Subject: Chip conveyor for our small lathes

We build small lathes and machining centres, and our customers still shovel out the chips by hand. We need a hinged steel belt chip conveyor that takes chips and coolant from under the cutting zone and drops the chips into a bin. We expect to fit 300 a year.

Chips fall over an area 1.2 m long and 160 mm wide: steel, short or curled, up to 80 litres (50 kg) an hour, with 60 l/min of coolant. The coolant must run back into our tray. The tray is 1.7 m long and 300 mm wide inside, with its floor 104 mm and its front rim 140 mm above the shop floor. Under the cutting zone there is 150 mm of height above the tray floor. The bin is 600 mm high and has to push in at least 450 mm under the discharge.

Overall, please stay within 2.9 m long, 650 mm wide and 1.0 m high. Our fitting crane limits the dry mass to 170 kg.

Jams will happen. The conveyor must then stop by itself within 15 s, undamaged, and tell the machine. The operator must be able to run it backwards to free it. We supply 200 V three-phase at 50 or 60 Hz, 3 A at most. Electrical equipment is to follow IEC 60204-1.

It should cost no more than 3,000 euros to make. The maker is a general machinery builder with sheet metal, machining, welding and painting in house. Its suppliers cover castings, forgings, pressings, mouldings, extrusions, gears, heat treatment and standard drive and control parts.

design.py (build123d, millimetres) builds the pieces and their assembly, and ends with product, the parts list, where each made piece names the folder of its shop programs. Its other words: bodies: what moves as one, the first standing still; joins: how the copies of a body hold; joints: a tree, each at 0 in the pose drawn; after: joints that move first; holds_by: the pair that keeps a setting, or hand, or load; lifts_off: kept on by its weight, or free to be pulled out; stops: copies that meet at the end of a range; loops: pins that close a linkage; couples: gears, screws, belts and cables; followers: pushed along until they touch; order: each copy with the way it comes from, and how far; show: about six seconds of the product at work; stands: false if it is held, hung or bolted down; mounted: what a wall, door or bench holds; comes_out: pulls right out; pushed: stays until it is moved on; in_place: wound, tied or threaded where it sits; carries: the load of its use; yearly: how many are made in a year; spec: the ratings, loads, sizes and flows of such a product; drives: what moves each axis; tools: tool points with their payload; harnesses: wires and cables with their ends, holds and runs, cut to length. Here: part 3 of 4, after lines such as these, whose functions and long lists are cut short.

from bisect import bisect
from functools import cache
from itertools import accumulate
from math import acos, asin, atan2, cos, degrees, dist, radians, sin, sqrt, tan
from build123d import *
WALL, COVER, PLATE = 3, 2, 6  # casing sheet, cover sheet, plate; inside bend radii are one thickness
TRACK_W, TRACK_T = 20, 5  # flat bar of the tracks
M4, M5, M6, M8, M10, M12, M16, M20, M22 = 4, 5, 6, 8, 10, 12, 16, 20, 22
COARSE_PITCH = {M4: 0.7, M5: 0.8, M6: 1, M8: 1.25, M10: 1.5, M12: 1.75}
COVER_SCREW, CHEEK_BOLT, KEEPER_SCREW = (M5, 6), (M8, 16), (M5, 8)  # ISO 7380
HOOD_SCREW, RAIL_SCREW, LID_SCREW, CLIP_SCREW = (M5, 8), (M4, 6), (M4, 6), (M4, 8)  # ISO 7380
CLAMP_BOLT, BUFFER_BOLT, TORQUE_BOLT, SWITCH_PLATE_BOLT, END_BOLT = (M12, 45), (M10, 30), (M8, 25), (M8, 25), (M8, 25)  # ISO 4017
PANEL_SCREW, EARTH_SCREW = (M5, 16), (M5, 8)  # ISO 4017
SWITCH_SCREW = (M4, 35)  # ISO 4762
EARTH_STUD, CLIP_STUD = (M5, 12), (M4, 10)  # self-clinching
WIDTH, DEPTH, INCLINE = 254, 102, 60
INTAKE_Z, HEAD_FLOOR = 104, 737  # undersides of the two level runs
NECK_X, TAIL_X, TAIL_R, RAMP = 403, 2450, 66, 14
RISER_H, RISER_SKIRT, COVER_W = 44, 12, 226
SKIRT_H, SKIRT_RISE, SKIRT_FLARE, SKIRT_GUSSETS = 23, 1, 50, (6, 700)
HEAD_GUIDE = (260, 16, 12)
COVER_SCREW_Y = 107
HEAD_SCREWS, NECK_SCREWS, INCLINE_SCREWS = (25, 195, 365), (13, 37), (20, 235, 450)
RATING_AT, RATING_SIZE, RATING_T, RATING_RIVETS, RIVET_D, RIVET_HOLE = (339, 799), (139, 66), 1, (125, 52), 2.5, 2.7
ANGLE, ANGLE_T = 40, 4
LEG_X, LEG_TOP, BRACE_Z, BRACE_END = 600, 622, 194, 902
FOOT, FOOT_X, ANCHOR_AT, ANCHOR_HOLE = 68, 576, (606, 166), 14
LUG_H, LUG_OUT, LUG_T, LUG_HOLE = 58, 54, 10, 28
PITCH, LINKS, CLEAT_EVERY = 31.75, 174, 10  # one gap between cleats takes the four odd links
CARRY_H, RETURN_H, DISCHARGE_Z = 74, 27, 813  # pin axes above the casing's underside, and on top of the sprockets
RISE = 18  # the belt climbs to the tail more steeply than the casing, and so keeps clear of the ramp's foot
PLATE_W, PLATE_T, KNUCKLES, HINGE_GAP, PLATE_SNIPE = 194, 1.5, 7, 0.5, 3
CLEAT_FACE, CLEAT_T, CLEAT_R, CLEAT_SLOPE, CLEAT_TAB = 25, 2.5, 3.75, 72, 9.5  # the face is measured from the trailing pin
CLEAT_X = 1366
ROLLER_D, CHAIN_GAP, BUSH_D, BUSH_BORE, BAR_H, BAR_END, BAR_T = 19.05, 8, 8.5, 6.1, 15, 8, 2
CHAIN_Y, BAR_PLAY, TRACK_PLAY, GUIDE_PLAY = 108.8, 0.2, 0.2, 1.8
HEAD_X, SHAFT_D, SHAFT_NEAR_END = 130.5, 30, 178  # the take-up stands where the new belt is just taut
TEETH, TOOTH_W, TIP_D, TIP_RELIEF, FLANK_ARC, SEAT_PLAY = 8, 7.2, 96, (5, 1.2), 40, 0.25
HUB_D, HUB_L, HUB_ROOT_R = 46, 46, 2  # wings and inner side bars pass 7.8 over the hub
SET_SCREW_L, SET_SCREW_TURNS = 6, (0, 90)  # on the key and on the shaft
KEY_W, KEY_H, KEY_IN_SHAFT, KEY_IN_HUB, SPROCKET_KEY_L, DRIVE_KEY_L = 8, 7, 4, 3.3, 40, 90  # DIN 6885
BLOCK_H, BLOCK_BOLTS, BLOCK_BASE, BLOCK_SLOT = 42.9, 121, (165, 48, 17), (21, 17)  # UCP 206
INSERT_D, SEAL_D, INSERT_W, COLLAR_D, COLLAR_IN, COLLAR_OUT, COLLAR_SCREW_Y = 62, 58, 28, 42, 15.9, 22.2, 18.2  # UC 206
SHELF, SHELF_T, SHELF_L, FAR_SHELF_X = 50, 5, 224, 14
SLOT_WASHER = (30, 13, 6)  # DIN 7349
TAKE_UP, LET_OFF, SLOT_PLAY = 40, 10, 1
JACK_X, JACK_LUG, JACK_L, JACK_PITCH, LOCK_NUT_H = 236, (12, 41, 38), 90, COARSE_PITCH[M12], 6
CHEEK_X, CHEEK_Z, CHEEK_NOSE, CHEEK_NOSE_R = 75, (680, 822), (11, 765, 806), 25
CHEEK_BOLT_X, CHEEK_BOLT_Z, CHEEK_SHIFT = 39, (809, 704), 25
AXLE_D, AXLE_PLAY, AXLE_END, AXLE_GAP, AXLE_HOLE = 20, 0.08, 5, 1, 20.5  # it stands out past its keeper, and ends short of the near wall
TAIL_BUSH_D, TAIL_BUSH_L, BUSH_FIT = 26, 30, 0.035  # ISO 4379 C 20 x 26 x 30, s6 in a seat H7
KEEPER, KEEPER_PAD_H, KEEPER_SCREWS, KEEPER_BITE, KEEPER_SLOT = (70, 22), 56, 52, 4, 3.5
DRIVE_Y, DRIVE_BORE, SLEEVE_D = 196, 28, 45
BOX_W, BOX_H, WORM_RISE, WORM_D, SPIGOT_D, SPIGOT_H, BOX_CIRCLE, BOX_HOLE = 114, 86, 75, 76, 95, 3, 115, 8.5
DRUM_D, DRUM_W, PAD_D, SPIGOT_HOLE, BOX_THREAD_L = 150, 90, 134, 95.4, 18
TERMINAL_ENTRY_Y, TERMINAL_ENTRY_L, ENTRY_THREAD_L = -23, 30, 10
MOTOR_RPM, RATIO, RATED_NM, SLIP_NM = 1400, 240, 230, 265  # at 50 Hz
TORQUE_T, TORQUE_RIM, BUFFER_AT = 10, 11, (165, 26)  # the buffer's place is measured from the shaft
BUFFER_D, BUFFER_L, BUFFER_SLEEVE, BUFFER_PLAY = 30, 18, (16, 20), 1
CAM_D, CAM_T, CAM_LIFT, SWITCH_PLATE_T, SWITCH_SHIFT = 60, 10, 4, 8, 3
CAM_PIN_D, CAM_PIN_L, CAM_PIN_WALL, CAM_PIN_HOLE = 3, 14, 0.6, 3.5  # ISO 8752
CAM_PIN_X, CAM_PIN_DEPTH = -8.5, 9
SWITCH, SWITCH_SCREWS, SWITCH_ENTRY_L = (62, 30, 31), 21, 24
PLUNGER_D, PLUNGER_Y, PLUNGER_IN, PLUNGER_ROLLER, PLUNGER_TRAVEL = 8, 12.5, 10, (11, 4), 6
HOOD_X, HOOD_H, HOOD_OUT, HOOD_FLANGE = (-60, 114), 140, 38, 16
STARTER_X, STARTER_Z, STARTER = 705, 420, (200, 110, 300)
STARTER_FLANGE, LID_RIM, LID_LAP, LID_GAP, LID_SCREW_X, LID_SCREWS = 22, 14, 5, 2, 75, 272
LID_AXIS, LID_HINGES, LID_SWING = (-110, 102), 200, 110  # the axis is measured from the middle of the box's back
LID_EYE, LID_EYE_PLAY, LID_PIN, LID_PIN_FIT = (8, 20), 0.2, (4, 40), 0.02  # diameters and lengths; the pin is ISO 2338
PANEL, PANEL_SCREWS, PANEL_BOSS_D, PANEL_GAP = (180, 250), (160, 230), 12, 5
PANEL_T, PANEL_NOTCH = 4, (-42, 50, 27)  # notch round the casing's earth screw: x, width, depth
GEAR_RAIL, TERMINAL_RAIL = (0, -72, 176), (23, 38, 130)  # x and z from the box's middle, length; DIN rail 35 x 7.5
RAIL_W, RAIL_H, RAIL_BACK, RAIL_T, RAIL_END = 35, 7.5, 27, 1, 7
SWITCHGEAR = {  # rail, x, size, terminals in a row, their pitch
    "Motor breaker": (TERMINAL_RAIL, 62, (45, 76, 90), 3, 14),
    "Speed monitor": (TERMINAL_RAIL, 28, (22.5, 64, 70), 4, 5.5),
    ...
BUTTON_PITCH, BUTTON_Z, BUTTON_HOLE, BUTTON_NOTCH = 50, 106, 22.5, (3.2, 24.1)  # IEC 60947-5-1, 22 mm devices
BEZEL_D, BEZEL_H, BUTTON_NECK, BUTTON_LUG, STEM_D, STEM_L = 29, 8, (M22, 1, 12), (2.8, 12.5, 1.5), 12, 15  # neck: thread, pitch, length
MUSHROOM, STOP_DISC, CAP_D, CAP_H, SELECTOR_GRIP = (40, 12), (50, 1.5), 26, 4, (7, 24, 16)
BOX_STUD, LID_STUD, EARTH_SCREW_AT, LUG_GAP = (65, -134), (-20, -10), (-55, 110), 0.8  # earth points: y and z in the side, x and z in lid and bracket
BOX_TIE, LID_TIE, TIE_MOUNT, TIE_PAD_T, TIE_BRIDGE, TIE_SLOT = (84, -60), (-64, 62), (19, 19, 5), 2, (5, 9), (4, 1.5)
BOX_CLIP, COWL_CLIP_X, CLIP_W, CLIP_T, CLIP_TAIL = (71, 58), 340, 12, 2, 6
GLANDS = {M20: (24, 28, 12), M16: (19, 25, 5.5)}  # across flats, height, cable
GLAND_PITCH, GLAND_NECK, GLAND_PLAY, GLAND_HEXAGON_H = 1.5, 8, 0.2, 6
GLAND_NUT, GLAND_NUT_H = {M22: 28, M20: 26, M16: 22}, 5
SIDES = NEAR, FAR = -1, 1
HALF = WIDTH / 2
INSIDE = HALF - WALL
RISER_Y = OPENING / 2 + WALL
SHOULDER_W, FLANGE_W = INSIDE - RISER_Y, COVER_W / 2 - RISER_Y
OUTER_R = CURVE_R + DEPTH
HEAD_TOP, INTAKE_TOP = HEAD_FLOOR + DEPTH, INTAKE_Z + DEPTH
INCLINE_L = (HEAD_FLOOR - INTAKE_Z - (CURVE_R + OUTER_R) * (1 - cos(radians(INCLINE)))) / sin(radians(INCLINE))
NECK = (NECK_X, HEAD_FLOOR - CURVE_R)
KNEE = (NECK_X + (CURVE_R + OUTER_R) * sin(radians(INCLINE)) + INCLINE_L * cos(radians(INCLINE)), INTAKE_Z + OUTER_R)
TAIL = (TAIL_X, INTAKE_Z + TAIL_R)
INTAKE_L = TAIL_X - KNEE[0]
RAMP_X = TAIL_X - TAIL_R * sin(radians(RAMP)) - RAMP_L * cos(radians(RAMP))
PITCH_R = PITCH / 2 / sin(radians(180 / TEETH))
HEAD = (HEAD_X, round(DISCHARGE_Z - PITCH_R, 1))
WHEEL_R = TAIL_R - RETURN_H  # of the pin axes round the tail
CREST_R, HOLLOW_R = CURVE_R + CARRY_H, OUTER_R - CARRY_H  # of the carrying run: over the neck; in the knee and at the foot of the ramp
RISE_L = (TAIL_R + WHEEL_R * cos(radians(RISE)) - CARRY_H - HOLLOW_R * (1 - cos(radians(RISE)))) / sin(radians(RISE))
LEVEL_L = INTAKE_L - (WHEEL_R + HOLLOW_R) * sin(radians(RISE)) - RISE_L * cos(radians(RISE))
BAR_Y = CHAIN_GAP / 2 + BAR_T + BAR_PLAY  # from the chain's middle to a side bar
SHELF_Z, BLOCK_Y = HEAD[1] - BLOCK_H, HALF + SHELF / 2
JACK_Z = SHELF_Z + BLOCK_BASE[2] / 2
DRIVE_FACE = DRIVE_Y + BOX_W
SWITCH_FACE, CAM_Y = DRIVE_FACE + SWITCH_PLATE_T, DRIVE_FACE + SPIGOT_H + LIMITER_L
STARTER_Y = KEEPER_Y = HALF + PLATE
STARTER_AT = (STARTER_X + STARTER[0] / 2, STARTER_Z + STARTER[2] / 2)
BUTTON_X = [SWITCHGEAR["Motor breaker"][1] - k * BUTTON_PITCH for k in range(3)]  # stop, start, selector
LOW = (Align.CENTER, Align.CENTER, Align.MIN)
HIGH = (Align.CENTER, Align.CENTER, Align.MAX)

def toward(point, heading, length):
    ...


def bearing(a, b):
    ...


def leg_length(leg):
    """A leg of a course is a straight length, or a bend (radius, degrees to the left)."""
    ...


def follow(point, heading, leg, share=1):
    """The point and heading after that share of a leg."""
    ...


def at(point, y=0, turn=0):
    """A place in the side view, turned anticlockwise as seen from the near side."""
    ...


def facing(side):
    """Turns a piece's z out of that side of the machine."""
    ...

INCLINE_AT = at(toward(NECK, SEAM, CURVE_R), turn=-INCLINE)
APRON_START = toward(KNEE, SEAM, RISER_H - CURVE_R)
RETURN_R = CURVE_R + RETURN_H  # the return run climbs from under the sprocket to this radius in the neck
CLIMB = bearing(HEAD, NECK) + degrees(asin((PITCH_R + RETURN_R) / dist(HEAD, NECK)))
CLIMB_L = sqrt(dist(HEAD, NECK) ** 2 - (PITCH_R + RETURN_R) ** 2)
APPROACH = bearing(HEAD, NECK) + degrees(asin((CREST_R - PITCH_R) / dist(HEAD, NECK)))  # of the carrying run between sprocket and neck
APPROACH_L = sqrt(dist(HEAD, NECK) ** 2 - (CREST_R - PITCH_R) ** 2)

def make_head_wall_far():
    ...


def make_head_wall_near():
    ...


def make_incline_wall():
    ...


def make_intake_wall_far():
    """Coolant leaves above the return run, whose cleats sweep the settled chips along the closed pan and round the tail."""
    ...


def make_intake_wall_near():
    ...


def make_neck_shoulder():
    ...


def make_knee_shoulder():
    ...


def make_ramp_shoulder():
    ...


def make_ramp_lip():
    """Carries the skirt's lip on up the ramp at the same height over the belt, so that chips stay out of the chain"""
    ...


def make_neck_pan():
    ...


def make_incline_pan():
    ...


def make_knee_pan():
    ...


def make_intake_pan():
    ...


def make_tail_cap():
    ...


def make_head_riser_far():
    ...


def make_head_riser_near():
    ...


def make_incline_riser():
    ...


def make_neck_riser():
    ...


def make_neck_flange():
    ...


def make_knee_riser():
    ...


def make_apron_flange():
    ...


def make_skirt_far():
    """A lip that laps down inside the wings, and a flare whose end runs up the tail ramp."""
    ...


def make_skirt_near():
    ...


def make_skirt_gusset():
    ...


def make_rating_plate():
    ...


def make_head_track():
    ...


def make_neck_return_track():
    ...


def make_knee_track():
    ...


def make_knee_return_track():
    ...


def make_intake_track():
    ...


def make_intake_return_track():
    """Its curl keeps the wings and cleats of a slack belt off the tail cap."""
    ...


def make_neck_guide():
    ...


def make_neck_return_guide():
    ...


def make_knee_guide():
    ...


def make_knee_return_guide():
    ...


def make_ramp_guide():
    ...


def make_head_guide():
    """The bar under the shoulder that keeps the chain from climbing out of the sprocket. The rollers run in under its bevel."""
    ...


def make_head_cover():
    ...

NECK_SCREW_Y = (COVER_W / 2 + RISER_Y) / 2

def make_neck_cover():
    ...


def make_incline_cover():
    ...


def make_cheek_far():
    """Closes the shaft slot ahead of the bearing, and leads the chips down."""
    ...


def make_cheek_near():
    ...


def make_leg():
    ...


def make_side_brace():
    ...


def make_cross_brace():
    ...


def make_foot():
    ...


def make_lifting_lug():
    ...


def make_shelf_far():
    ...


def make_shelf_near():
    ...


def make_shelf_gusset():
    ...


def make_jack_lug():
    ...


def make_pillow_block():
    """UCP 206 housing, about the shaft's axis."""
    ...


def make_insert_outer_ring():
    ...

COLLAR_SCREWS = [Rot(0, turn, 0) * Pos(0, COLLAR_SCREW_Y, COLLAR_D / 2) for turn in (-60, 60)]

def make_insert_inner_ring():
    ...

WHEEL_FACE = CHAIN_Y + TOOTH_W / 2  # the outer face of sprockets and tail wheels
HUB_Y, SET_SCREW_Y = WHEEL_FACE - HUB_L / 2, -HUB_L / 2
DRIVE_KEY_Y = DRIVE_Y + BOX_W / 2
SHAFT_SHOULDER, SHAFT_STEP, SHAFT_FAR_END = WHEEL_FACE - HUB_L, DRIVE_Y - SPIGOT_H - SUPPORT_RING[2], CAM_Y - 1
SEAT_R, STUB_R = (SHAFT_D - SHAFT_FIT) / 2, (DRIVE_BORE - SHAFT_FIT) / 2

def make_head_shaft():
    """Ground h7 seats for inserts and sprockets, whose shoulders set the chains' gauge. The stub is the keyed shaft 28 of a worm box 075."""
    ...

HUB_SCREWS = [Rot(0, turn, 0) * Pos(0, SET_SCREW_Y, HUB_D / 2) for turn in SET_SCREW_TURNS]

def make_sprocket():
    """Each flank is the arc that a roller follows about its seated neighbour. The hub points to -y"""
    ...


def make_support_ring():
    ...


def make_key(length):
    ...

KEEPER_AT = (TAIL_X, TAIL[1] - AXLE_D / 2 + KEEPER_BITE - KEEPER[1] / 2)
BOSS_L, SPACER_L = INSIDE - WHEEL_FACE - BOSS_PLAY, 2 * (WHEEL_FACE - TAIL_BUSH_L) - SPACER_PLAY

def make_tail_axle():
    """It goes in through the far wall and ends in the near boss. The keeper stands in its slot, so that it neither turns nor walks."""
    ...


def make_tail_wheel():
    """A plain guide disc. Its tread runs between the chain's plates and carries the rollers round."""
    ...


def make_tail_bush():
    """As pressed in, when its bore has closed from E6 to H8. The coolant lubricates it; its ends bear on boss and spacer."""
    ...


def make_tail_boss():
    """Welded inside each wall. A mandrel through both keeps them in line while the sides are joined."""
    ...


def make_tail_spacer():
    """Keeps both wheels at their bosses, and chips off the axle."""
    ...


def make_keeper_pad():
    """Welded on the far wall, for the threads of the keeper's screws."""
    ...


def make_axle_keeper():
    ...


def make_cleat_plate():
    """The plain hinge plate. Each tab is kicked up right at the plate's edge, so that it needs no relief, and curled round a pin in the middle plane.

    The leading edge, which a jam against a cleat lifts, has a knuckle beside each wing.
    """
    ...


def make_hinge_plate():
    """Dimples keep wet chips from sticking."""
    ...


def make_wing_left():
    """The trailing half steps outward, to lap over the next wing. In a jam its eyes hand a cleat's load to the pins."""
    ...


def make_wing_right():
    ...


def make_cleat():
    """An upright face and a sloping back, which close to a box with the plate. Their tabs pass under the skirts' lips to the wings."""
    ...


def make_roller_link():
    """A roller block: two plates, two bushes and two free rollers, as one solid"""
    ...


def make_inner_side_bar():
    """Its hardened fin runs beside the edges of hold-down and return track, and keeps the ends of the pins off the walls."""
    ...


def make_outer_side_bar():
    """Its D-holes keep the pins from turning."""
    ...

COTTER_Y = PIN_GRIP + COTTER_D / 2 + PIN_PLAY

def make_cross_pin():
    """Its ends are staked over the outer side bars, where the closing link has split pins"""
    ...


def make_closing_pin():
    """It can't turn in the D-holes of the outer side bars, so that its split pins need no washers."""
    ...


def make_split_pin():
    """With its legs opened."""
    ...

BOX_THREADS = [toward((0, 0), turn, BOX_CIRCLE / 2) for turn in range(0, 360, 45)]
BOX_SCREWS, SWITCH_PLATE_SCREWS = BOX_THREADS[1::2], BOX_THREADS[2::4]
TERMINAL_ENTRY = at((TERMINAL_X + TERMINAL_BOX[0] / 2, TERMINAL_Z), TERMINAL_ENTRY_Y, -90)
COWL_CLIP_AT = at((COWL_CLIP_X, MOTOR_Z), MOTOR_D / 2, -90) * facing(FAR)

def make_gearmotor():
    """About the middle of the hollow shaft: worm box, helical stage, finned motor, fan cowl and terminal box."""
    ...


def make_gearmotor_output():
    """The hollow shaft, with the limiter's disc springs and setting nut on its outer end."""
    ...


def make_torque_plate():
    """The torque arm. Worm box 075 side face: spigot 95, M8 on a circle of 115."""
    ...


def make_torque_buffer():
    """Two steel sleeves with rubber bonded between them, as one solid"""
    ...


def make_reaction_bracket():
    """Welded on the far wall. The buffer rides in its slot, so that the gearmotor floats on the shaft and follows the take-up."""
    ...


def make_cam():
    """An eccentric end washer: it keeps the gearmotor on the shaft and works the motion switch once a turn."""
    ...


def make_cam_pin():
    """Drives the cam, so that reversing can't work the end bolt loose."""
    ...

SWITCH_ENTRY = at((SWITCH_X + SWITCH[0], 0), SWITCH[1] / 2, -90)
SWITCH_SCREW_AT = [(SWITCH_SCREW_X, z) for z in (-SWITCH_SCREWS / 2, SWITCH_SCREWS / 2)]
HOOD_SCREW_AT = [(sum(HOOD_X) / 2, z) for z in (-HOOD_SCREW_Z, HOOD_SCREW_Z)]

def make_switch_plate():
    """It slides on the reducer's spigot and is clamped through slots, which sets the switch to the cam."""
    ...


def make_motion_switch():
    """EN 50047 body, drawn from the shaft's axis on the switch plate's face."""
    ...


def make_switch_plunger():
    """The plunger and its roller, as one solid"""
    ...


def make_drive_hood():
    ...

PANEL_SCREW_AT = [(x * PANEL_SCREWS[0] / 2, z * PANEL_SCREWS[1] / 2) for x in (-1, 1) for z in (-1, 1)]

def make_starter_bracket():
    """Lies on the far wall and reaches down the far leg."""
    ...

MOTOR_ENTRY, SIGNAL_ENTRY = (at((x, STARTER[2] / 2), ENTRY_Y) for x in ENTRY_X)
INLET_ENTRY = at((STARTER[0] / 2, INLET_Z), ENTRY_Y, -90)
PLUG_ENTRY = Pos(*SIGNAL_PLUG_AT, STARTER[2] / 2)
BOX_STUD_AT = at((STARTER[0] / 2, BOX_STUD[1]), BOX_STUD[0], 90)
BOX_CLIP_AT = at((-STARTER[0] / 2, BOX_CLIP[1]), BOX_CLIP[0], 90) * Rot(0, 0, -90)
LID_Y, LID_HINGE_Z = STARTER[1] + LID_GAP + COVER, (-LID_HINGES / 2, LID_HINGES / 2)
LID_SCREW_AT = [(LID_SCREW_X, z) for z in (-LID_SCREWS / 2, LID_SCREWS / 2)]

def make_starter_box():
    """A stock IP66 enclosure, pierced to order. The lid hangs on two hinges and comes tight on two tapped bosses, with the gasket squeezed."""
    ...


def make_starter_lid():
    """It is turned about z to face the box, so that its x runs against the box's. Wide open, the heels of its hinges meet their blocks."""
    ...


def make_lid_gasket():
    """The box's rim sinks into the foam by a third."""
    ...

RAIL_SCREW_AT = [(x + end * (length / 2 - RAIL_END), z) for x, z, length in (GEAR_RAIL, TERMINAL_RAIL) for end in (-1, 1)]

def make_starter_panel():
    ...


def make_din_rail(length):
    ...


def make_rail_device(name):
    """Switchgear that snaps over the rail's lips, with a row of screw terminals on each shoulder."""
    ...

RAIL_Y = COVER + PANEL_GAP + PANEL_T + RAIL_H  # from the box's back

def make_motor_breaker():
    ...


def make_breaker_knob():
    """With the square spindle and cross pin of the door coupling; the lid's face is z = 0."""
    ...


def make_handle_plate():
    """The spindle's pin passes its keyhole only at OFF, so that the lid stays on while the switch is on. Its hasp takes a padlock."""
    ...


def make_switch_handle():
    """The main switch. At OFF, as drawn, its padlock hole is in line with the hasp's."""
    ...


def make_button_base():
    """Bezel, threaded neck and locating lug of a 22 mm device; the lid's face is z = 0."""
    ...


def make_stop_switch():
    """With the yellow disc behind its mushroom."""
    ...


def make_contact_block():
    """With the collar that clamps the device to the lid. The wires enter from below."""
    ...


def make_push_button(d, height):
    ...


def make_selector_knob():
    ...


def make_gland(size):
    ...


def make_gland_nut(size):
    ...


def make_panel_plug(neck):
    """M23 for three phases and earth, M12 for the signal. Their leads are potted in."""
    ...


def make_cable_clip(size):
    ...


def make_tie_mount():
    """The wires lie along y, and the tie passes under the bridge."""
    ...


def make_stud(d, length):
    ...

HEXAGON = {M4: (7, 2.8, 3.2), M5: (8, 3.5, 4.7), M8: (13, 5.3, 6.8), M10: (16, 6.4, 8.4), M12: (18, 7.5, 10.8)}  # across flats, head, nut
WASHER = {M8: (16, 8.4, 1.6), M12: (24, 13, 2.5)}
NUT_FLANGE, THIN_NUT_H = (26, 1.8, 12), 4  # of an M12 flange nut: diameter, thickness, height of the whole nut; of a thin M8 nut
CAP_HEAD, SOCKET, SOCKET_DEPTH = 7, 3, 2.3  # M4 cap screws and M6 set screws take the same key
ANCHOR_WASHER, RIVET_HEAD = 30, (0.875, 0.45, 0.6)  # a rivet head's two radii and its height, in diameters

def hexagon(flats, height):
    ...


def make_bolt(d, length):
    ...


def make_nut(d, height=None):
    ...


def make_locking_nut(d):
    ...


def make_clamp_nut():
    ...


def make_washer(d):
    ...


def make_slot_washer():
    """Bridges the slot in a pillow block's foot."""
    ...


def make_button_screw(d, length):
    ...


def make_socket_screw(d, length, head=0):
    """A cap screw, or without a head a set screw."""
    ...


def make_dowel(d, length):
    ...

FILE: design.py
def make_anchor():
    """What stands above the floor of an M12 anchor screw and its washer"""
    with BuildPart() as anchor:
        Cylinder(ANCHOR_WASHER / 2, WASHER[M12][2], align=LOW)
        Cylinder(M12 / 2, PLATE, align=HIGH)
        with Locations((0, 0, WASHER[M12][2])):
            add(hexagon(*HEXAGON[M12][:2]))
    return anchor.part


def make_rivet(d, grip):
    with BuildPart() as rivet:
        Cylinder(d / 2, grip, align=HIGH)
        with Locations(Pos(0, 0, 0), Pos(0, 0, -grip) * Rot(180, 0, 0)):
            Cone(*(share * d for share in RIVET_HEAD), align=LOW)
    return rivet.part


# ---------------------------------------------------------------- the belt's way
# The way of the pin axes in the direction of travel, from where they leave the sprocket.
COURSE = [CLIMB_L, (RETURN_R, -CLIMB - INCLINE), INCLINE_L, (OUTER_R - RETURN_H, INCLINE), INTAKE_L,  # return run
          (WHEEL_R, 180 + RISE), RISE_L, (HOLLOW_R, -RISE),  # tail
          LEVEL_L, (HOLLOW_R, -INCLINE), INCLINE_L, (CREST_R, INCLINE + APPROACH), APPROACH_L,  # carrying run
          (PITCH_R, 180 + CLIMB - APPROACH)]  # sprocket
LEG_RUNS = [0, *accumulate(map(leg_length, COURSE))]
LEG_STARTS = list(accumulate(COURSE, lambda mark, leg: follow(*mark, leg), initial=(toward(HEAD, CLIMB - 90, PITCH_R), CLIMB)))
LEAD = LINKS - 19  # the link that is leaving the sprocket; links count from the closing one, which lies in the incline


def on_course(run):
    run %= LEG_RUNS[-1]
    k = bisect(LEG_RUNS[:-1], run) - 1
    return follow(*LEG_STARTS[k], COURSE[k], (run - LEG_RUNS[k]) / leg_length(COURSE[k]))[0]


def stepped(run, sense, count):
    """So many further pins along the course, ahead (1) or behind (-1). A pitch is a chord."""
    pins = [on_course(run)]
    for _ in range(count):
        for _ in range(8):
            run += sense * (PITCH - dist(pins[-1], on_course(run)))
        pins.append(on_course(run))
    return pins


def belt_pins(advance=0.0):
    """Every pin's place after the belt has advanced so many pitches. The slack lifts the last one off its track."""
    pins = stepped(advance * PITCH, -1, LEAD)[:0:-1] + stepped(advance * PITCH, 1, LINKS - LEAD - 2)
    lift = degrees(acos(dist(pins[-1], pins[0]) / (2 * PITCH)))
    return [*pins, toward(pins[-1], bearing(pins[-1], pins[0]) + lift, PITCH)]


def link_heading(pins, k):
    return bearing(pins[k], pins[(k + 1) % LINKS])


def hinge_angle(pins, k):
    return (link_heading(pins, k) - link_heading(pins, k - 1) + 180) % 360 - 180


PINS = belt_pins()
LINK_AT = [at(PINS[k], turn=link_heading(PINS, k)) * Rot(180, 0, 0) for k in range(LINKS)]
FIRST_CLEAT = min(range(LINKS), key=lambda k: dist(PINS[k], (CLEAT_X + CLEAT_FACE, INTAKE_Z + CARRY_H)))
CLEATED = [k for k in range(LINKS) if (k - FIRST_CLEAT) % CLEAT_EVERY == 0][-(LINKS // CLEAT_EVERY):]
DIMPLED = [k for k in range(LINKS) if k not in CLEATED]
PIN_LINKS, ROLLER_LINKS = range(0, LINKS, 2), range(1, LINKS, 2)  # link 0 closes the belt
SHAFT_TURN = CLIMB - 180 / TEETH
SHAFT_AT = at(HEAD, turn=SHAFT_TURN)
BOX_AT = at(STARTER_AT, STARTER_Y)
LID_AT = BOX_AT * Pos(0, LID_Y, 0)
LID_SCREW_SEATS = [LID_AT * at(screw) * facing(FAR) for screw in LID_SCREW_AT]
STOP_AT, START_AT, SELECTOR_AT = (LID_AT * at((x, BUTTON_Z)) * facing(FAR) for x in BUTTON_X)
GEAR_AT = {name: BOX_AT * at((x, rail[1]), RAIL_Y) for name, (rail, x, *_) in SWITCHGEAR.items()}
KNOB_AT = LID_AT * at((SWITCHGEAR["Motor breaker"][1], TERMINAL_RAIL[1])) * facing(FAR)
EARTH_STUDS = [BOX_AT * BOX_STUD_AT, LID_AT * at(LID_STUD) * facing(NEAR)]
CASING_EARTH = BOX_AT * at(EARTH_SCREW_AT) * facing(FAR)
TIE_MOUNTS = [BOX_AT * at((COVER - STARTER[0] / 2, BOX_TIE[1]), BOX_TIE[0], -90) * Rot(0, 0, 90), LID_AT * at(LID_TIE, -COVER, 90) * facing(NEAR)]
MOTOR_CLIP, SIGNAL_CLIP = BOX_AT * BOX_CLIP_AT, at(HEAD, DRIVE_KEY_Y) * COWL_CLIP_AT
MOTOR_GLANDS = [at(HEAD, DRIVE_KEY_Y) * TERMINAL_ENTRY, BOX_AT * MOTOR_ENTRY]
SIGNAL_GLANDS = [at(HEAD, SWITCH_FACE) * SWITCH_ENTRY, BOX_AT * SIGNAL_ENTRY]


def both(point, y, turn=0):
    """The near and the far place of a piece that keeps its direction."""
    return [at(point, side * y, turn) for side in SIDES]


def opposed(place, y):
    """The near and the far place of a piece that is swung round for the near side."""
    return [place * Rot(0, 0, turn) * Pos(0, y, 0) for turn in (180, 0)]


def copies(places, piece):
    return [place * piece for place in places]


def raised(places, height):
    return [place * Pos(0, 0, height) for place in places]


def about_shaft(screws, y, side=FAR):
    """Screws that are measured from the head shaft, with their heads toward that side."""
    return [at(HEAD, y) * at(screw) * facing(side) for screw in screws]


def in_chains(links, y):
    """The near and the far place in each of these links."""
    return [LINK_AT[k] * Pos(0, -side * y, 0) for k in links for side in SIDES]


INSERT_SCREWS = [insert * place for insert in opposed(SHAFT_AT, BLOCK_Y) for place in COLLAR_SCREWS]
KEY_SEAT = SHAFT_D / 2 - KEY_IN_SHAFT
SPROCKET_SCREWS = [sprocket * place * Pos(0, 0, tip + SET_SCREW_L - HUB_D / 2)
                   for sprocket in opposed(SHAFT_AT, CHAIN_Y) for place, tip in zip(HUB_SCREWS, (KEY_SEAT + KEY_H, SEAT_R))]

if __name__ == "__main__":
    track_y, shoulder_y = INSIDE - TRACK_W / 2, INSIDE - SHOULDER_W / 2
    incline_middle = INCLINE_AT * Pos(INCLINE_L / 2, 0, 0)
    incline_top = INCLINE_AT * Pos(0, 0, DEPTH + RISER_H)
    brace_x = LEG_X + ANGLE
    cover_screws = [*(Pos(x, side * COVER_SCREW_Y, HEAD_TOP + RISER_H + COVER) for x in HEAD_SCREWS for side in SIDES),
                    *(at(NECK, side * NECK_SCREW_Y, -turn) * Pos(0, 0, OUTER_R + RISER_H + COVER) for turn in NECK_SCREWS for side in SIDES),
                    *(incline_top * Pos(x, side * COVER_SCREW_Y, COVER) for x in INCLINE_SCREWS for side in SIDES)]
    rivets = [at(RATING_AT, -HALF - RATING_T) * facing(NEAR) * place for place in GridLocations(*RATING_RIVETS, 2, 2)]
    upper_bolts, lower_bolts = ([Pos(CHEEK_BOLT_X, 0, z) * facing(side) for side in SIDES] for z in CHEEK_BOLT_Z)
    upper_seats, lower_seats = raised(upper_bolts, HALF), raised(lower_bolts, HALF + SHELF_T)
    from_inside = Pos(0, 0, INSIDE - COVER) * Rot(180, 0, 0)
    clamps = [Pos(HEAD_X + end * BLOCK_BOLTS / 2, side * BLOCK_Y, SHELF_Z) for side in SIDES for end in (-1, 1)]
    clamp_tops = raised(clamps, BLOCK_BASE[2])
    clamp_bottoms = [place * Rot(180, 0, 0) for place in raised(clamps, -SHELF_T)]
    buffer, = about_shaft([BUFFER_AT], DRIVE_Y - TORQUE_T, NEAR)
    inserts, sprockets = opposed(SHAFT_AT, BLOCK_Y), opposed(SHAFT_AT, CHAIN_Y)
    panel = BOX_AT * Pos(0, COVER + PANEL_GAP + PANEL_T, 0)
    panel_screws = [BOX_AT * at(screw) * facing(FAR) for screw in PANEL_SCREW_AT]
    behind_sheet, end_for_end = Pos(0, 0, -COVER) * Rot(180, 0, 0), Rot(0, 0, 180)
    skirt_gussets = [place for x in SKIRT_GUSSETS for place in opposed(Pos(KNEE[0] + x, 0, INTAKE_TOP), RISER_Y)]
    lifting_lugs = [place for x, z in ((brace_x, LEG_TOP), (BRACE_END, BRACE_Z)) for place in opposed(Pos(x - LUG_T / 2, 0, z), HALF)]
    tail_wheels = [at(TAIL, side * WHEEL_FACE) * facing(side) for side in SIDES]
    keeper_screws = [at(KEEPER_AT, KEEPER_Y + WALL) * facing(FAR) * place for place in GridLocations(KEEPER_SCREWS, 0, 2, 1)]

    assembly = Compound(children=[
        at(KNEE, -HALF) * make_intake_wall_near(),  # Intake wall near-1
        at(KNEE, HALF) * make_intake_wall_far(),  # Intake wall far-1
        *copies(opposed(incline_middle, HALF), make_incline_wall()),  # Incline wall
        at(NECK, -HALF) * make_head_wall_near(),  # Head wall near-1
        at(NECK, HALF) * make_head_wall_far(),  # Head wall far-1
        *copies(both(NECK, shoulder_y), make_neck_shoulder()),  # Neck shoulder
        *copies(both(KNEE, shoulder_y), make_knee_shoulder()),  # Knee shoulder
        *copies(both((RAMP_X, INTAKE_TOP), shoulder_y, RAMP), make_ramp_shoulder()),  # Ramp shoulder
        *copies(both((RAMP_X, INTAKE_TOP), RISER_Y - WALL / 2), make_ramp_lip()),  # Ramp lip
        at(NECK) * make_neck_pan(),  # Neck pan-1
        INCLINE_AT * make_incline_pan(),  # Incline pan-1
        at(KNEE) * make_knee_pan(),  # Knee pan-1
        Pos(TAIL_X - INTAKE_L / 2, 0, INTAKE_Z) * make_intake_pan(),  # Intake pan-1
        at(TAIL) * make_tail_cap(),  # Tail cap-1
        Pos(NECK_X / 2, -RISER_Y, HEAD_TOP) * make_head_riser_near(),  # Head riser near-1
        Pos(NECK_X / 2, RISER_Y, HEAD_TOP) * make_head_riser_far(),  # Head riser far-1
        *copies(both(NECK, RISER_Y - WALL / 2), make_neck_riser()),  # Neck riser
        *copies(both(NECK, NECK_SCREW_Y), make_neck_flange()),  # Neck flange
        *copies(opposed(incline_middle * Pos(0, 0, DEPTH), RISER_Y), make_incline_riser()),  # Incline riser
        *copies(both(KNEE, RISER_Y - WALL / 2), make_knee_riser()),  # Knee riser
        *copies(both(APRON_START, NECK_SCREW_Y, -INCLINE), make_apron_flange()),  # Apron flange
        Pos(KNEE[0], -RISER_Y, INTAKE_TOP) * make_skirt_near(),  # Skirt near-1
        Pos(KNEE[0], RISER_Y, INTAKE_TOP) * make_skirt_far(),  # Skirt far-1
        *copies(skirt_gussets, make_skirt_gusset()),  # Skirt gusset
        at(RATING_AT, -HALF) * make_rating_plate(),  # Rating plate-1
        *copies(rivets, make_rivet(RIVET_D, RATING_T + WALL)),  # Rivet

        *copies(both(NECK, track_y), make_head_track()),  # Head track
        *copies(both(NECK, track_y), make_neck_return_track()),  # Neck return track
        *copies(both(KNEE, track_y), make_knee_track()),  # Knee track
        *copies(both(KNEE, track_y), make_knee_return_track()),  # Knee return track
        *copies(both(KNEE, track_y), make_intake_track()),  # Intake track
        *copies(both(KNEE, track_y), make_intake_return_track()),  # Intake return track
        *copies(both(NECK, track_y), make_neck_guide()),  # Neck guide
        *copies(both(NECK, track_y), make_neck_return_guide()),  # Neck return guide
        *copies(both(KNEE, track_y), make_knee_guide()),  # Knee guide
        *copies(both(KNEE, track_y), make_knee_return_guide()),  # Knee return guide
        *copies(both(KNEE, track_y), make_ramp_guide()),  # Ramp guide
        *copies(both((0, HEAD_TOP - WALL), INSIDE - WALL - HEAD_GUIDE[1] / 2), make_head_guide()),  # Head guide

        Pos(0, 0, HEAD_TOP + RISER_H) * make_head_cover(),  # Head cover-1
        at(NECK) * make_neck_cover(),  # Neck cover-1
        incline_top * make_incline_cover(),  # Incline cover-1
        *copies(cover_screws, make_button_screw(*COVER_SCREW)),  # Cover screw
        Pos(0, -INSIDE, CHEEK_Z[0]) * make_cheek_near(),  # Cheek near-1
        Pos(0, INSIDE, CHEEK_Z[0]) * make_cheek_far(),  # Cheek far-1
        *copies([place * from_inside for place in upper_bolts + lower_bolts], make_button_screw(*CHEEK_BOLT)),  # Cheek bolt
        *copies(upper_seats + lower_seats, make_washer(M8)),  # Cheek washer
        *copies(raised(upper_seats, WASHER[M8][2]), make_nut(M8)),  # Cheek nut
        *copies(raised(lower_seats, WASHER[M8][2]), make_nut(M8, THIN_NUT_H)),  # Thin cheek nut

        *copies([at((brace_x, PLATE), -HALF, -90) * end_for_end, at((brace_x, LEG_TOP), HALF, -90)], make_leg()),  # Leg
        *copies([Pos(BRACE_END, -HALF, BRACE_Z) * end_for_end, Pos(brace_x, HALF, BRACE_Z)], make_side_brace()),  # Side brace
        Pos(brace_x, -HALF, BRACE_Z) * Rot(0, 0, 90) * make_cross_brace(),  # Cross brace-1
        *copies([Pos(FOOT_X, -HALF, PLATE / 2) * Rot(180, 0, 0), Pos(FOOT_X, HALF, PLATE / 2)], make_foot()),  # Foot
        *copies(both((ANCHOR_AT[0], PLATE), ANCHOR_AT[1]), make_anchor()),  # Anchor screw
        *copies(lifting_lugs, make_lifting_lug()),  # Lifting lug

        Pos(0, -HALF, SHELF_Z) * make_shelf_near(),  # Shelf near-1
        Pos(0, HALF, SHELF_Z) * make_shelf_far(),  # Shelf far-1
        *copies(opposed(Pos(SHELF_L - PLATE / 2, 0, SHELF_Z - SHELF_T), HALF + SHELF_T), make_shelf_gusset()),  # Shelf gusset
        *copies(opposed(Pos(JACK_X + JACK_LUG[0] / 2, 0, JACK_Z), HALF), make_jack_lug()),  # Jack lug
        *copies(both((HEAD_X + BLOCK_BASE[0] / 2 + JACK_L, JACK_Z), BLOCK_Y, -90), make_bolt(M12, JACK_L)),  # Jack screw
        *copies(both((JACK_X + JACK_LUG[0], JACK_Z), BLOCK_Y, -90), make_nut(M12, LOCK_NUT_H)),  # Lock nut
        *copies([at(HEAD, -BLOCK_Y), at(HEAD, BLOCK_Y) * end_for_end], make_pillow_block()),  # Pillow block
        *copies(both(HEAD, BLOCK_Y), make_insert_outer_ring()),  # Insert outer ring
        *copies(clamp_tops, make_slot_washer()),  # Slot washer
        *copies(raised(clamp_tops, SLOT_WASHER[2]), make_bolt(*CLAMP_BOLT)),  # Clamp bolt
        *copies(clamp_bottoms, make_clamp_nut()),  # Clamp nut

        SHAFT_AT * make_head_shaft(),  # Head shaft-1
        *copies(inserts, make_insert_inner_ring()),  # Insert inner ring
        *copies(INSERT_SCREWS, make_socket_screw(M6, SET_SCREW_L)),  # Insert set screw
        *copies(sprockets, make_sprocket()),  # Sprocket
        *copies(raised(opposed(SHAFT_AT, HUB_Y), KEY_SEAT), make_key(SPROCKET_KEY_L)),  # Sprocket key
        *copies(SPROCKET_SCREWS, make_socket_screw(M6, SET_SCREW_L)),  # Sprocket set screw
        SHAFT_AT * Pos(0, DRIVE_KEY_Y, DRIVE_BORE / 2 - KEY_IN_SHAFT) * make_key(DRIVE_KEY_L),  # Drive key-1

        at(TAIL) * make_tail_axle(),  # Tail axle-1
        *copies([at(TAIL, side * INSIDE) * facing(-side) for side in SIDES], make_tail_boss()),  # Tail boss
        *copies(tail_wheels, make_tail_wheel()),  # Tail wheel
        *copies(raised(tail_wheels, -TAIL_BUSH_L), make_tail_bush()),  # Tail bush
        at(TAIL, -SPACER_L / 2) * facing(FAR) * make_tail_spacer(),  # Tail spacer-1
        at(TAIL, HALF) * make_keeper_pad(),  # Keeper pad-1
        at(KEEPER_AT, KEEPER_Y) * make_axle_keeper(),  # Axle keeper-1
        *copies(keeper_screws, make_button_screw(*KEEPER_SCREW)),  # Keeper screw

        at(HEAD, SHAFT_STEP) * facing(FAR) * make_support_ring(),  # Support ring-1
        at(HEAD, DRIVE_KEY_Y) * make_gearmotor(),  # Gearmotor-1
        SHAFT_AT * Pos(0, DRIVE_KEY_Y, 0) * make_gearmotor_output(),  # Gearmotor output-1
        at(HEAD, DRIVE_Y) * make_torque_plate(),  # Torque plate-1
        buffer * Pos(0, 0, BUFFER_SLEEVE[1] / 2) * make_torque_buffer(),  # Torque buffer-1
        buffer * Pos(0, 0, BUFFER_SLEEVE[1]) * make_bolt(*BUFFER_BOLT),  # Buffer bolt-1

        at(HEAD, HALF) * at(BUFFER_AT) * Pos((LET_OFF - TAKE_UP) / 2, 0, 0) * make_reaction_bracket(),  # Reaction bracket-1
        *copies(about_shaft(BOX_SCREWS, DRIVE_Y - TORQUE_T, NEAR), make_bolt(*TORQUE_BOLT)),  # Torque plate bolt
        at(HEAD, DRIVE_FACE) * make_switch_plate(),  # Switch plate-1
        *copies(about_shaft(SWITCH_PLATE_SCREWS, SWITCH_FACE), make_washer(M8)),  # Switch plate washer
        *copies(about_shaft(SWITCH_PLATE_SCREWS, SWITCH_FACE + WASHER[M8][2]), make_bolt(*SWITCH_PLATE_BOLT)),  # Switch plate bolt
        SHAFT_AT * Pos(-CAM_LIFT / 2, CAM_Y, 0) * facing(FAR) * make_cam(),  # Cam-1
        SHAFT_AT * Pos(CAM_PIN_X, SHAFT_FAR_END, 0) * facing(FAR) * make_cam_pin(),  # Cam pin-1
        at(HEAD, CAM_Y + CAM_T) * facing(FAR) * make_bolt(*END_BOLT),  # Shaft end bolt-1
        at(HEAD, SWITCH_FACE) * make_motion_switch(),  # Motion switch-1
        at(HEAD, SWITCH_FACE + PLUNGER_Y) * make_switch_plunger(),  # Switch plunger-1
        *copies(about_shaft(SWITCH_SCREW_AT, SWITCH_FACE + SWITCH[1]), make_socket_screw(*SWITCH_SCREW, CAP_HEAD)),  # Switch screw
        at(HEAD, SWITCH_FACE + HOOD_OUT) * Pos(sum(HOOD_X) / 2, 0, 0) * Rot(180, 0, 0) * make_drive_hood(),  # Drive hood-1
        *copies(about_shaft(HOOD_SCREW_AT, SWITCH_FACE + COVER), make_button_screw(*HOOD_SCREW)),  # Hood screw

        BOX_AT * make_starter_bracket(),  # Starter bracket-1
        BOX_AT * make_starter_box(),  # Starter box-1
        panel * make_starter_panel(),  # Starter panel-1
        *copies(raised(panel_screws, COVER + PANEL_GAP + PANEL_T), make_bolt(*PANEL_SCREW)),  # Panel screw
        panel * at(GEAR_RAIL) * make_din_rail(GEAR_RAIL[2]),  # Switchgear rail-1
        panel * at(TERMINAL_RAIL) * make_din_rail(TERMINAL_RAIL[2]),  # Terminal rail-1
        *copies([panel * at(screw, RAIL_T) * facing(FAR) for screw in RAIL_SCREW_AT], make_button_screw(*RAIL_SCREW)),  # Rail screw
        GEAR_AT["Motor breaker"] * make_motor_breaker(),  # Motor breaker-1
        KNOB_AT * make_breaker_knob(),  # Breaker knob-1
        GEAR_AT["Reversing contactor"] * make_rail_device("Reversing contactor"),  # Reversing contactor-1
        GEAR_AT["Control breaker"] * make_rail_device("Control breaker"),  # Control breaker-1
        GEAR_AT["Control supply"] * make_rail_device("Control supply"),  # Control supply-1
        GEAR_AT["Speed monitor"] * make_rail_device("Speed monitor"),  # Speed monitor-1
        GEAR_AT["Terminal strip"] * make_rail_device("Terminal strip"),  # Terminal strip-1
        BOX_AT * INLET_ENTRY * make_panel_plug(M20),  # Supply inlet-1
        BOX_AT * PLUG_ENTRY * make_panel_plug(M16),  # Signal plug-1
        *copies(MOTOR_GLANDS, make_gland(M20)),  # Motor cable gland
        *copies(SIGNAL_GLANDS, make_gland(M16)),  # Signal cable gland
        *copies([BOX_AT * entry * behind_sheet for entry in (MOTOR_ENTRY, INLET_ENTRY)], make_gland_nut(M20)),  # Large gland nut
        *copies([BOX_AT * entry * behind_sheet for entry in (SIGNAL_ENTRY, PLUG_ENTRY)], make_gland_nut(M16)),  # Small gland nut
        MOTOR_CLIP * make_cable_clip(M20),  # Motor cable clip-1
        SIGNAL_CLIP * make_cable_clip(M16),  # Signal cable clip-1
        SIGNAL_CLIP * Pos(0, 0, CLIP_T) * make_button_screw(*CLIP_SCREW),  # Clip screw-1
        MOTOR_CLIP * Pos(0, 0, -COVER) * make_stud(*CLIP_STUD),  # Clip stud-1
        MOTOR_CLIP * Pos(0, 0, CLIP_T) * make_locking_nut(M4),  # Clip nut-1
        CASING_EARTH * Pos(0, 0, COVER + LUG_GAP) * make_bolt(*EARTH_SCREW),  # Earth screw-1
        *copies(EARTH_STUDS, make_stud(*EARTH_STUD)),  # Earth stud
        *copies(raised(EARTH_STUDS, COVER + LUG_GAP), make_locking_nut(M5)),  # Earth nut
        *copies(TIE_MOUNTS, make_tie_mount()),  # Tie mount
        LID_AT * end_for_end * make_starter_lid(),  # Starter lid-1
        LID_AT * Pos(0, -COVER, 0) * make_lid_gasket(),  # Lid gasket-1
        *copies([BOX_AT * Pos(*LID_AXIS, z - LID_PIN[1] / 2) for z in LID_HINGE_Z], make_dowel(*LID_PIN)),  # Lid hinge pin
        *copies(LID_SCREW_SEATS, make_button_screw(*LID_SCREW)),  # Lid screw
        KNOB_AT * make_handle_plate(),  # Handle plate-1
        KNOB_AT * make_switch_handle(),  # Switch handle-1
        KNOB_AT * behind_sheet * make_gland_nut(M22),  # Handle nut-1
        STOP_AT * make_stop_switch(),  # Stop switch-1
        STOP_AT * make_push_button(*MUSHROOM),  # Stop button-1
        START_AT * make_button_base(),  # Start switch-1
        START_AT * make_push_button(CAP_D, CAP_H),  # Start button-1
        SELECTOR_AT * make_button_base(),  # Selector switch-1
        SELECTOR_AT * make_selector_knob(),  # Selector knob-1
        STOP_AT * make_contact_block(),  # Stop contact block-1
        *copies([SELECTOR_AT, START_AT], make_contact_block()),  # Contact block

        *copies([LINK_AT[k] for k in DIMPLED], make_hinge_plate()),  # Hinge plate
        *copies([LINK_AT[k] for k in CLEATED], make_cleat_plate()),  # Cleat plate
        *copies([LINK_AT[k] for k in CLEATED], make_cleat()),  # Cleat
        *copies([place * Pos(0, PLATE_W / 2, 0) for place in LINK_AT], make_wing_left()),  # Wing left
        *copies([place * Pos(0, -PLATE_W / 2, 0) for place in LINK_AT], make_wing_right()),  # Wing right
        *copies(in_chains(ROLLER_LINKS, CHAIN_Y), make_roller_link()),  # Roller link
        *copies(in_chains(PIN_LINKS, CHAIN_Y - BAR_Y - BAR_T / 2), make_inner_side_bar()),  # Inner side bar
        *copies(in_chains(PIN_LINKS, CHAIN_Y + BAR_Y + BAR_T / 2), make_outer_side_bar()),  # Outer side bar
        *copies([LINK_AT[k] * Pos(x, 0, 0) for k in PIN_LINKS[1:] for x in (0, PITCH)], make_cross_pin()),  # Cross pin
        *copies([LINK_AT[0] * Pos(x, 0, 0) for x in (0, PITCH)], make_closing_pin()),  # Closing pin
        *copies([LINK_AT[0] * Pos(x, side * COTTER_Y, 0) for x in (0, PITCH) for side in SIDES], make_split_pin()),  # Split pin
    ])


# ---------------------------------------------------------------- product
BLUE, BELT_STEEL, CLEAT_STEEL = "#3b7cba paint", "#7d7168 steel", "#2e2b29 steel"
S235, S355, DC01, C45 = "mild steel S235", "structural steel S355", "steel DC01", "steel C45"
PIN_STEEL = "alloy steel 42CrMo4"  # drawn, heat treated as sold: one chain alone bears the pull at which the limiter slips
HANDS = {NEAR: "near", FAR: "far"}
NUMBER = {NEAR: 1, FAR: 2}
SHAFT_SPEED = MOTOR_RPM / RATIO * 6  # degrees a second
BELT_SPEED = SHAFT_SPEED / 360 * TEETH * PITCH
BELT_PULL = round(RATED_NM * 1000 / PITCH_R, -2)
JACK_OUT = JACK_X + JACK_LUG[0] + LOCK_NUT_H + JACK_PITCH - HEAD_X - BLOCK_BASE[0] / 2  # back out of lug and lock nut
JACK_RANGE = [round(travel / JACK_PITCH * 360) for travel in (-JACK_OUT, TAKE_UP)]
LID_SCREW_OUT = round(LID_SCREW[1] / COARSE_PITCH[M4] * 360)
GEARMOTOR = "helical-worm gear motor 0.4 kW 200/220 V three-phase 2 A, size 075, 240:1, with friction torque limiter"
BEARING = "pillow block ball bearing UCP206"
STOP_SWITCH = "emergency stop switch 22 mm, latching, 240 V 3 A"
START_SWITCH = "push button switch 22 mm, spring return, 240 V 3 A"
SELECTOR = "selector switch 22 mm, three positions, 240 V 3 A"
BREAKER = "motor protection circuit breaker and isolator with door coupling spindle, 3-pole, 1.6 to 2.5 A, finger-safe terminals"
HANDLE = "door coupling rotary handle IP65, padlockable at OFF, with lid interlock"
LIMIT_SWITCH = "roller plunger limit switch EN 50047 form C, 24 V 0.1 A"


def made(material, finish, *names):
    return {name: {"folder": name.lower().replace(" ", "_"), "material": material, "finish": finish} for name in names}


def designated(standard, screws):
    return {name: f"{standard} M{d}x{length}" for name, (d, length) in screws.items()}


def several(name, count, first=1):
    return [f"{name}-{k}" for k in range(first, first + count)]


def thread(d, pitch, start, end, male=False):
    return {"male": male, "d": d, "pitch": pitch, "from": list(start), "to": list(end)}


def neck_thread(d, pitch, length):
    return [thread(d, pitch, (0, 0, 0), (0, 0, -length), male=True)]


def spot(point, y=0):
    return [point[0], y, point[1]]


def along(place, z):
    return list((place * Pos(0, 0, z)).position)


def axis_of(place, sense=1):
    return list(place.z_axis.direction * sense)


def way(heading):
    return spot(toward((0, 0), heading, 1))


def put(names, direction=None, travel=60):
    step = {"put": [names] if isinstance(names, str) else list(names)}
    return {**step, "from": list(direction), "travel": travel} if direction else step


UP, DOWN, FRONT, BACK = (0, 0, 1), (0, 0, -1), (-1, 0, 0), (1, 0, 0)
OUT = {side: (0, side, 0) for side in SIDES}
ACROSS = list(OUT[NEAR])  # a turn about this axis runs the belt forward

pieces = {
    **made(S235, BLUE, "Incline wall", "Intake wall near", "Intake wall far", "Neck shoulder", "Knee shoulder", "Ramp shoulder", "Ramp lip",
           "Neck pan", "Incline pan", "Knee pan", "Intake pan", "Tail cap", "Head riser near", "Head riser far", "Neck riser", "Neck flange",
           "Incline riser", "Knee riser", "Apron flange", "Skirt near", "Skirt far", "Skirt gusset", "Head track", "Knee track",
           "Knee return track", "Intake track", "Intake return track", "Knee guide", "Knee return guide", "Ramp guide", "Neck guide",
           "Neck return guide", "Head guide", "Head cover", "Neck cover", "Incline cover", "Cheek near", "Cheek far", "Leg", "Side brace",
           "Cross brace", "Foot", "Lifting lug", "Shelf near", "Shelf far", "Shelf gusset", "Tail boss", "Keeper pad", "Axle keeper", "Torque plate",
           "Reaction bracket", "Switch plate", "Drive hood", "Starter bracket"),
    **made(S355, BLUE, "Head wall near", "Head wall far", "Neck return track", "Jack lug"),  # they carry the take-up in a jam
    **made("galvanised steel DX51D", "zinc steel", "Starter panel"),
    **made("aluminium 5052-H32", "aluminium", "Rating plate"),
    **made(C45, BLUE, "Head shaft", "Tail axle"),  # painted on their ends only
    **made(C45, "blackened steel", "Sprocket", "Tail wheel", "Cam", "Inner side bar", "Outer side bar"),
    **made(PIN_STEEL, "blackened steel", "Closing pin"),
    "Cross pin": {"folder": "cross_pin", "material": PIN_STEEL, "finish": "blackened steel", "set": True},
    **made(S235, "zinc steel", "Tail spacer"),
    **made(DC01, BELT_STEEL, "Hinge plate", "Cleat plate"),
    **made(S355, BELT_STEEL, "Wing left", "Wing right"),  # one cleat and its two wings bear the pull at which the limiter slips
    **made(S355, CLEAT_STEEL, "Cleat"),
    "Roller link": {"bought": "roller chain inner link for hinged steel belts, pitch 31.75, rollers 19.05, 8 wide inside, for pins of 6",
                    "material": "steel", "finish": "blackened steel"},
    "Split pin": {"bought": "split pin ISO 1234 1.6x10", "material": "steel", "finish": "zinc steel"},
    "Tail bush": {"bought": f"plain bush ISO 4379 C {AXLE_D}x{TAIL_BUSH_D}x{TAIL_BUSH_L}, bronze CuSn8", "material": "phosphor bronze", "finish": "bronze"},
    "Pillow block": {"bought": BEARING, "material": "cast iron", "finish": BLUE, "grams": 980},
    "Insert outer ring": {"bought": BEARING, "material": "steel", "finish": "blackened steel", "grams": 170},
    "Insert inner ring": {"bought": BEARING, "material": "steel", "finish": BLUE, "grams": 150,
                          "threads": [thread(M6, COARSE_PITCH[M6], place.position, along(place, (SHAFT_D - COLLAR_D) / 2)) for place in COLLAR_SCREWS]},
    "Support ring": {"bought": "support washer DIN 988 S 28x40x2", "material": "steel", "finish": "blackened steel"},
    "Torque buffer": {"bought": "rubber-metal bush 10x30x18/20, NBR", "material": "steel", "finish": "zinc steel", "grams": 50},
    "Clamp nut": {"bought": "flange nut DIN 6923 M12", "material": "steel", "finish": BLUE,
                  "threads": [thread(M12, COARSE_PITCH[M12], (0, 0, 0), (0, 0, NUT_FLANGE[2]))]},
    **{name: {"bought": f"parallel key DIN 6885 A {KEY_W}x{KEY_H}x{length}", "material": "steel", "finish": "steel"}
       for name, length in (("Sprocket key", SPROCKET_KEY_L), ("Drive key", DRIVE_KEY_L))},
    "Cam pin": {"bought": f"spring pin ISO 8752 {CAM_PIN_D}x{CAM_PIN_L}", "material": "spring steel", "finish": "blackened steel"},
    "Gearmotor": {"bought": GEARMOTOR, "material": "aluminium", "finish": BLUE, "grams": 17500, "threads": [
        *(thread(M8, COARSE_PITCH[M8], spot(screw, side * BOX_W / 2), spot(screw, side * (BOX_W / 2 - BOX_THREAD_L)))
          for screw in BOX_THREADS for side in SIDES),
        thread(M20, GLAND_PITCH, TERMINAL_ENTRY.position, along(TERMINAL_ENTRY, -ENTRY_THREAD_L)),
        thread(M4, COARSE_PITCH[M4], COWL_CLIP_AT.position, along(COWL_CLIP_AT, -CLIP_SCREW[1]))]},
    "Gearmotor output": {"bought": GEARMOTOR, "material": "steel", "finish": "steel", "grams": 1200},
    "Motion switch": {"bought": LIMIT_SWITCH, "material": "PBT", "finish": "dark grey plastic", "grams": 70,
                      "threads": [thread(M16, GLAND_PITCH, SWITCH_ENTRY.position, along(SWITCH_ENTRY, -ENTRY_THREAD_L))]},
    "Switch plunger": {"bought": LIMIT_SWITCH, "material": "steel", "finish": "steel", "grams": 10},
    "Jack screw": {"bought": f"ISO4017 M12x{JACK_L}", "finish": "zinc steel"},
    "Lid screw": {"bought": f"sealing button head screw M4x{LID_SCREW[1]}, O-ring under the head", "material": "steel", "finish": "zinc steel",
                  "threads": neck_thread(M4, COARSE_PITCH[M4], LID_SCREW[1])},
    "Anchor screw": {"bought": "floor anchor screw M12 with washer", "material": "steel", "finish": "zinc steel"},
    "Starter box": {"bought": "hinged sheet steel enclosure IP66 200x300x110, body", "material": "steel", "finish": BLUE, "threads": [
        thread(M4, COARSE_PITCH[M4], *(spot(screw, STARTER[1] + y) for y in (LID_GAP, -COVER))) for screw in LID_SCREW_AT]},
    "Starter lid": {"bought": "hinged sheet steel enclosure IP66 200x300x110, lid", "material": "steel", "finish": BLUE},
    "Lid gasket": {"bought": "enclosure lid seal 200x300, closed-cell NBR foam", "material": "foam", "finish": "black rubber"},
    "Switchgear rail": {"bought": f"DIN rail 35x7.5, {GEAR_RAIL[2]} long", "material": "steel", "finish": "zinc steel"},
    "Terminal rail": {"bought": f"DIN rail 35x7.5, {TERMINAL_RAIL[2]} long", "material": "steel", "finish": "zinc steel"},
    "Motor breaker": {"bought": BREAKER, "material": "PA6", "finish": "grey plastic", "grams": 260},
    "Breaker knob": {"bought": BREAKER, "material": "PA6", "finish": "black plastic", "grams": 20},
    "Handle plate": {"bought": HANDLE, "material": "PA6", "finish": "yellow plastic", "threads": neck_thread(*BUTTON_NECK)},
    "Switch handle": {"bought": HANDLE, "material": "PA6", "finish": "red plastic"},
    "Handle nut": {"bought": "panel nut M22x1", "material": "PA6", "finish": "black plastic",
                   "threads": [thread(*BUTTON_NECK[:2], (0, 0, 0), (0, 0, GLAND_NUT_H))]},
    "Speed monitor": {"bought": "underspeed monitoring relay, supply 24 V DC, contact input, start override, two normally open contacts 3 A",
                      "material": "PA6", "finish": "grey plastic", "grams": 130},
    "Tie mount": {"bought": "self-adhesive cable tie mount 19x19", "material": "PA6", "finish": "white plastic"},
    **{f"{name} cable clip": {"bought": f"cushioned cable clip DIN 3016, {GLANDS[size][2]} mm", "material": "steel", "finish": "zinc steel"}
       for name, size in (("Motor", M20), ("Signal", M16))},
    "Slot washer": {"bought": "heavy washer DIN 7349 13x30x6", "material": "steel", "finish": BLUE},
    "Reversing contactor": {"bought": "interlocked reversing contactor pair 6 A, coils 24 V DC 3 W, with suppressors, wiring bridges and a holding contact",
                            "material": "PA6", "finish": "grey plastic", "grams": 370},
    "Control breaker": {"bought": "miniature circuit breaker, 2-pole, 2 A, curve D", "material": "PA6", "finish": "white plastic", "grams": 200},
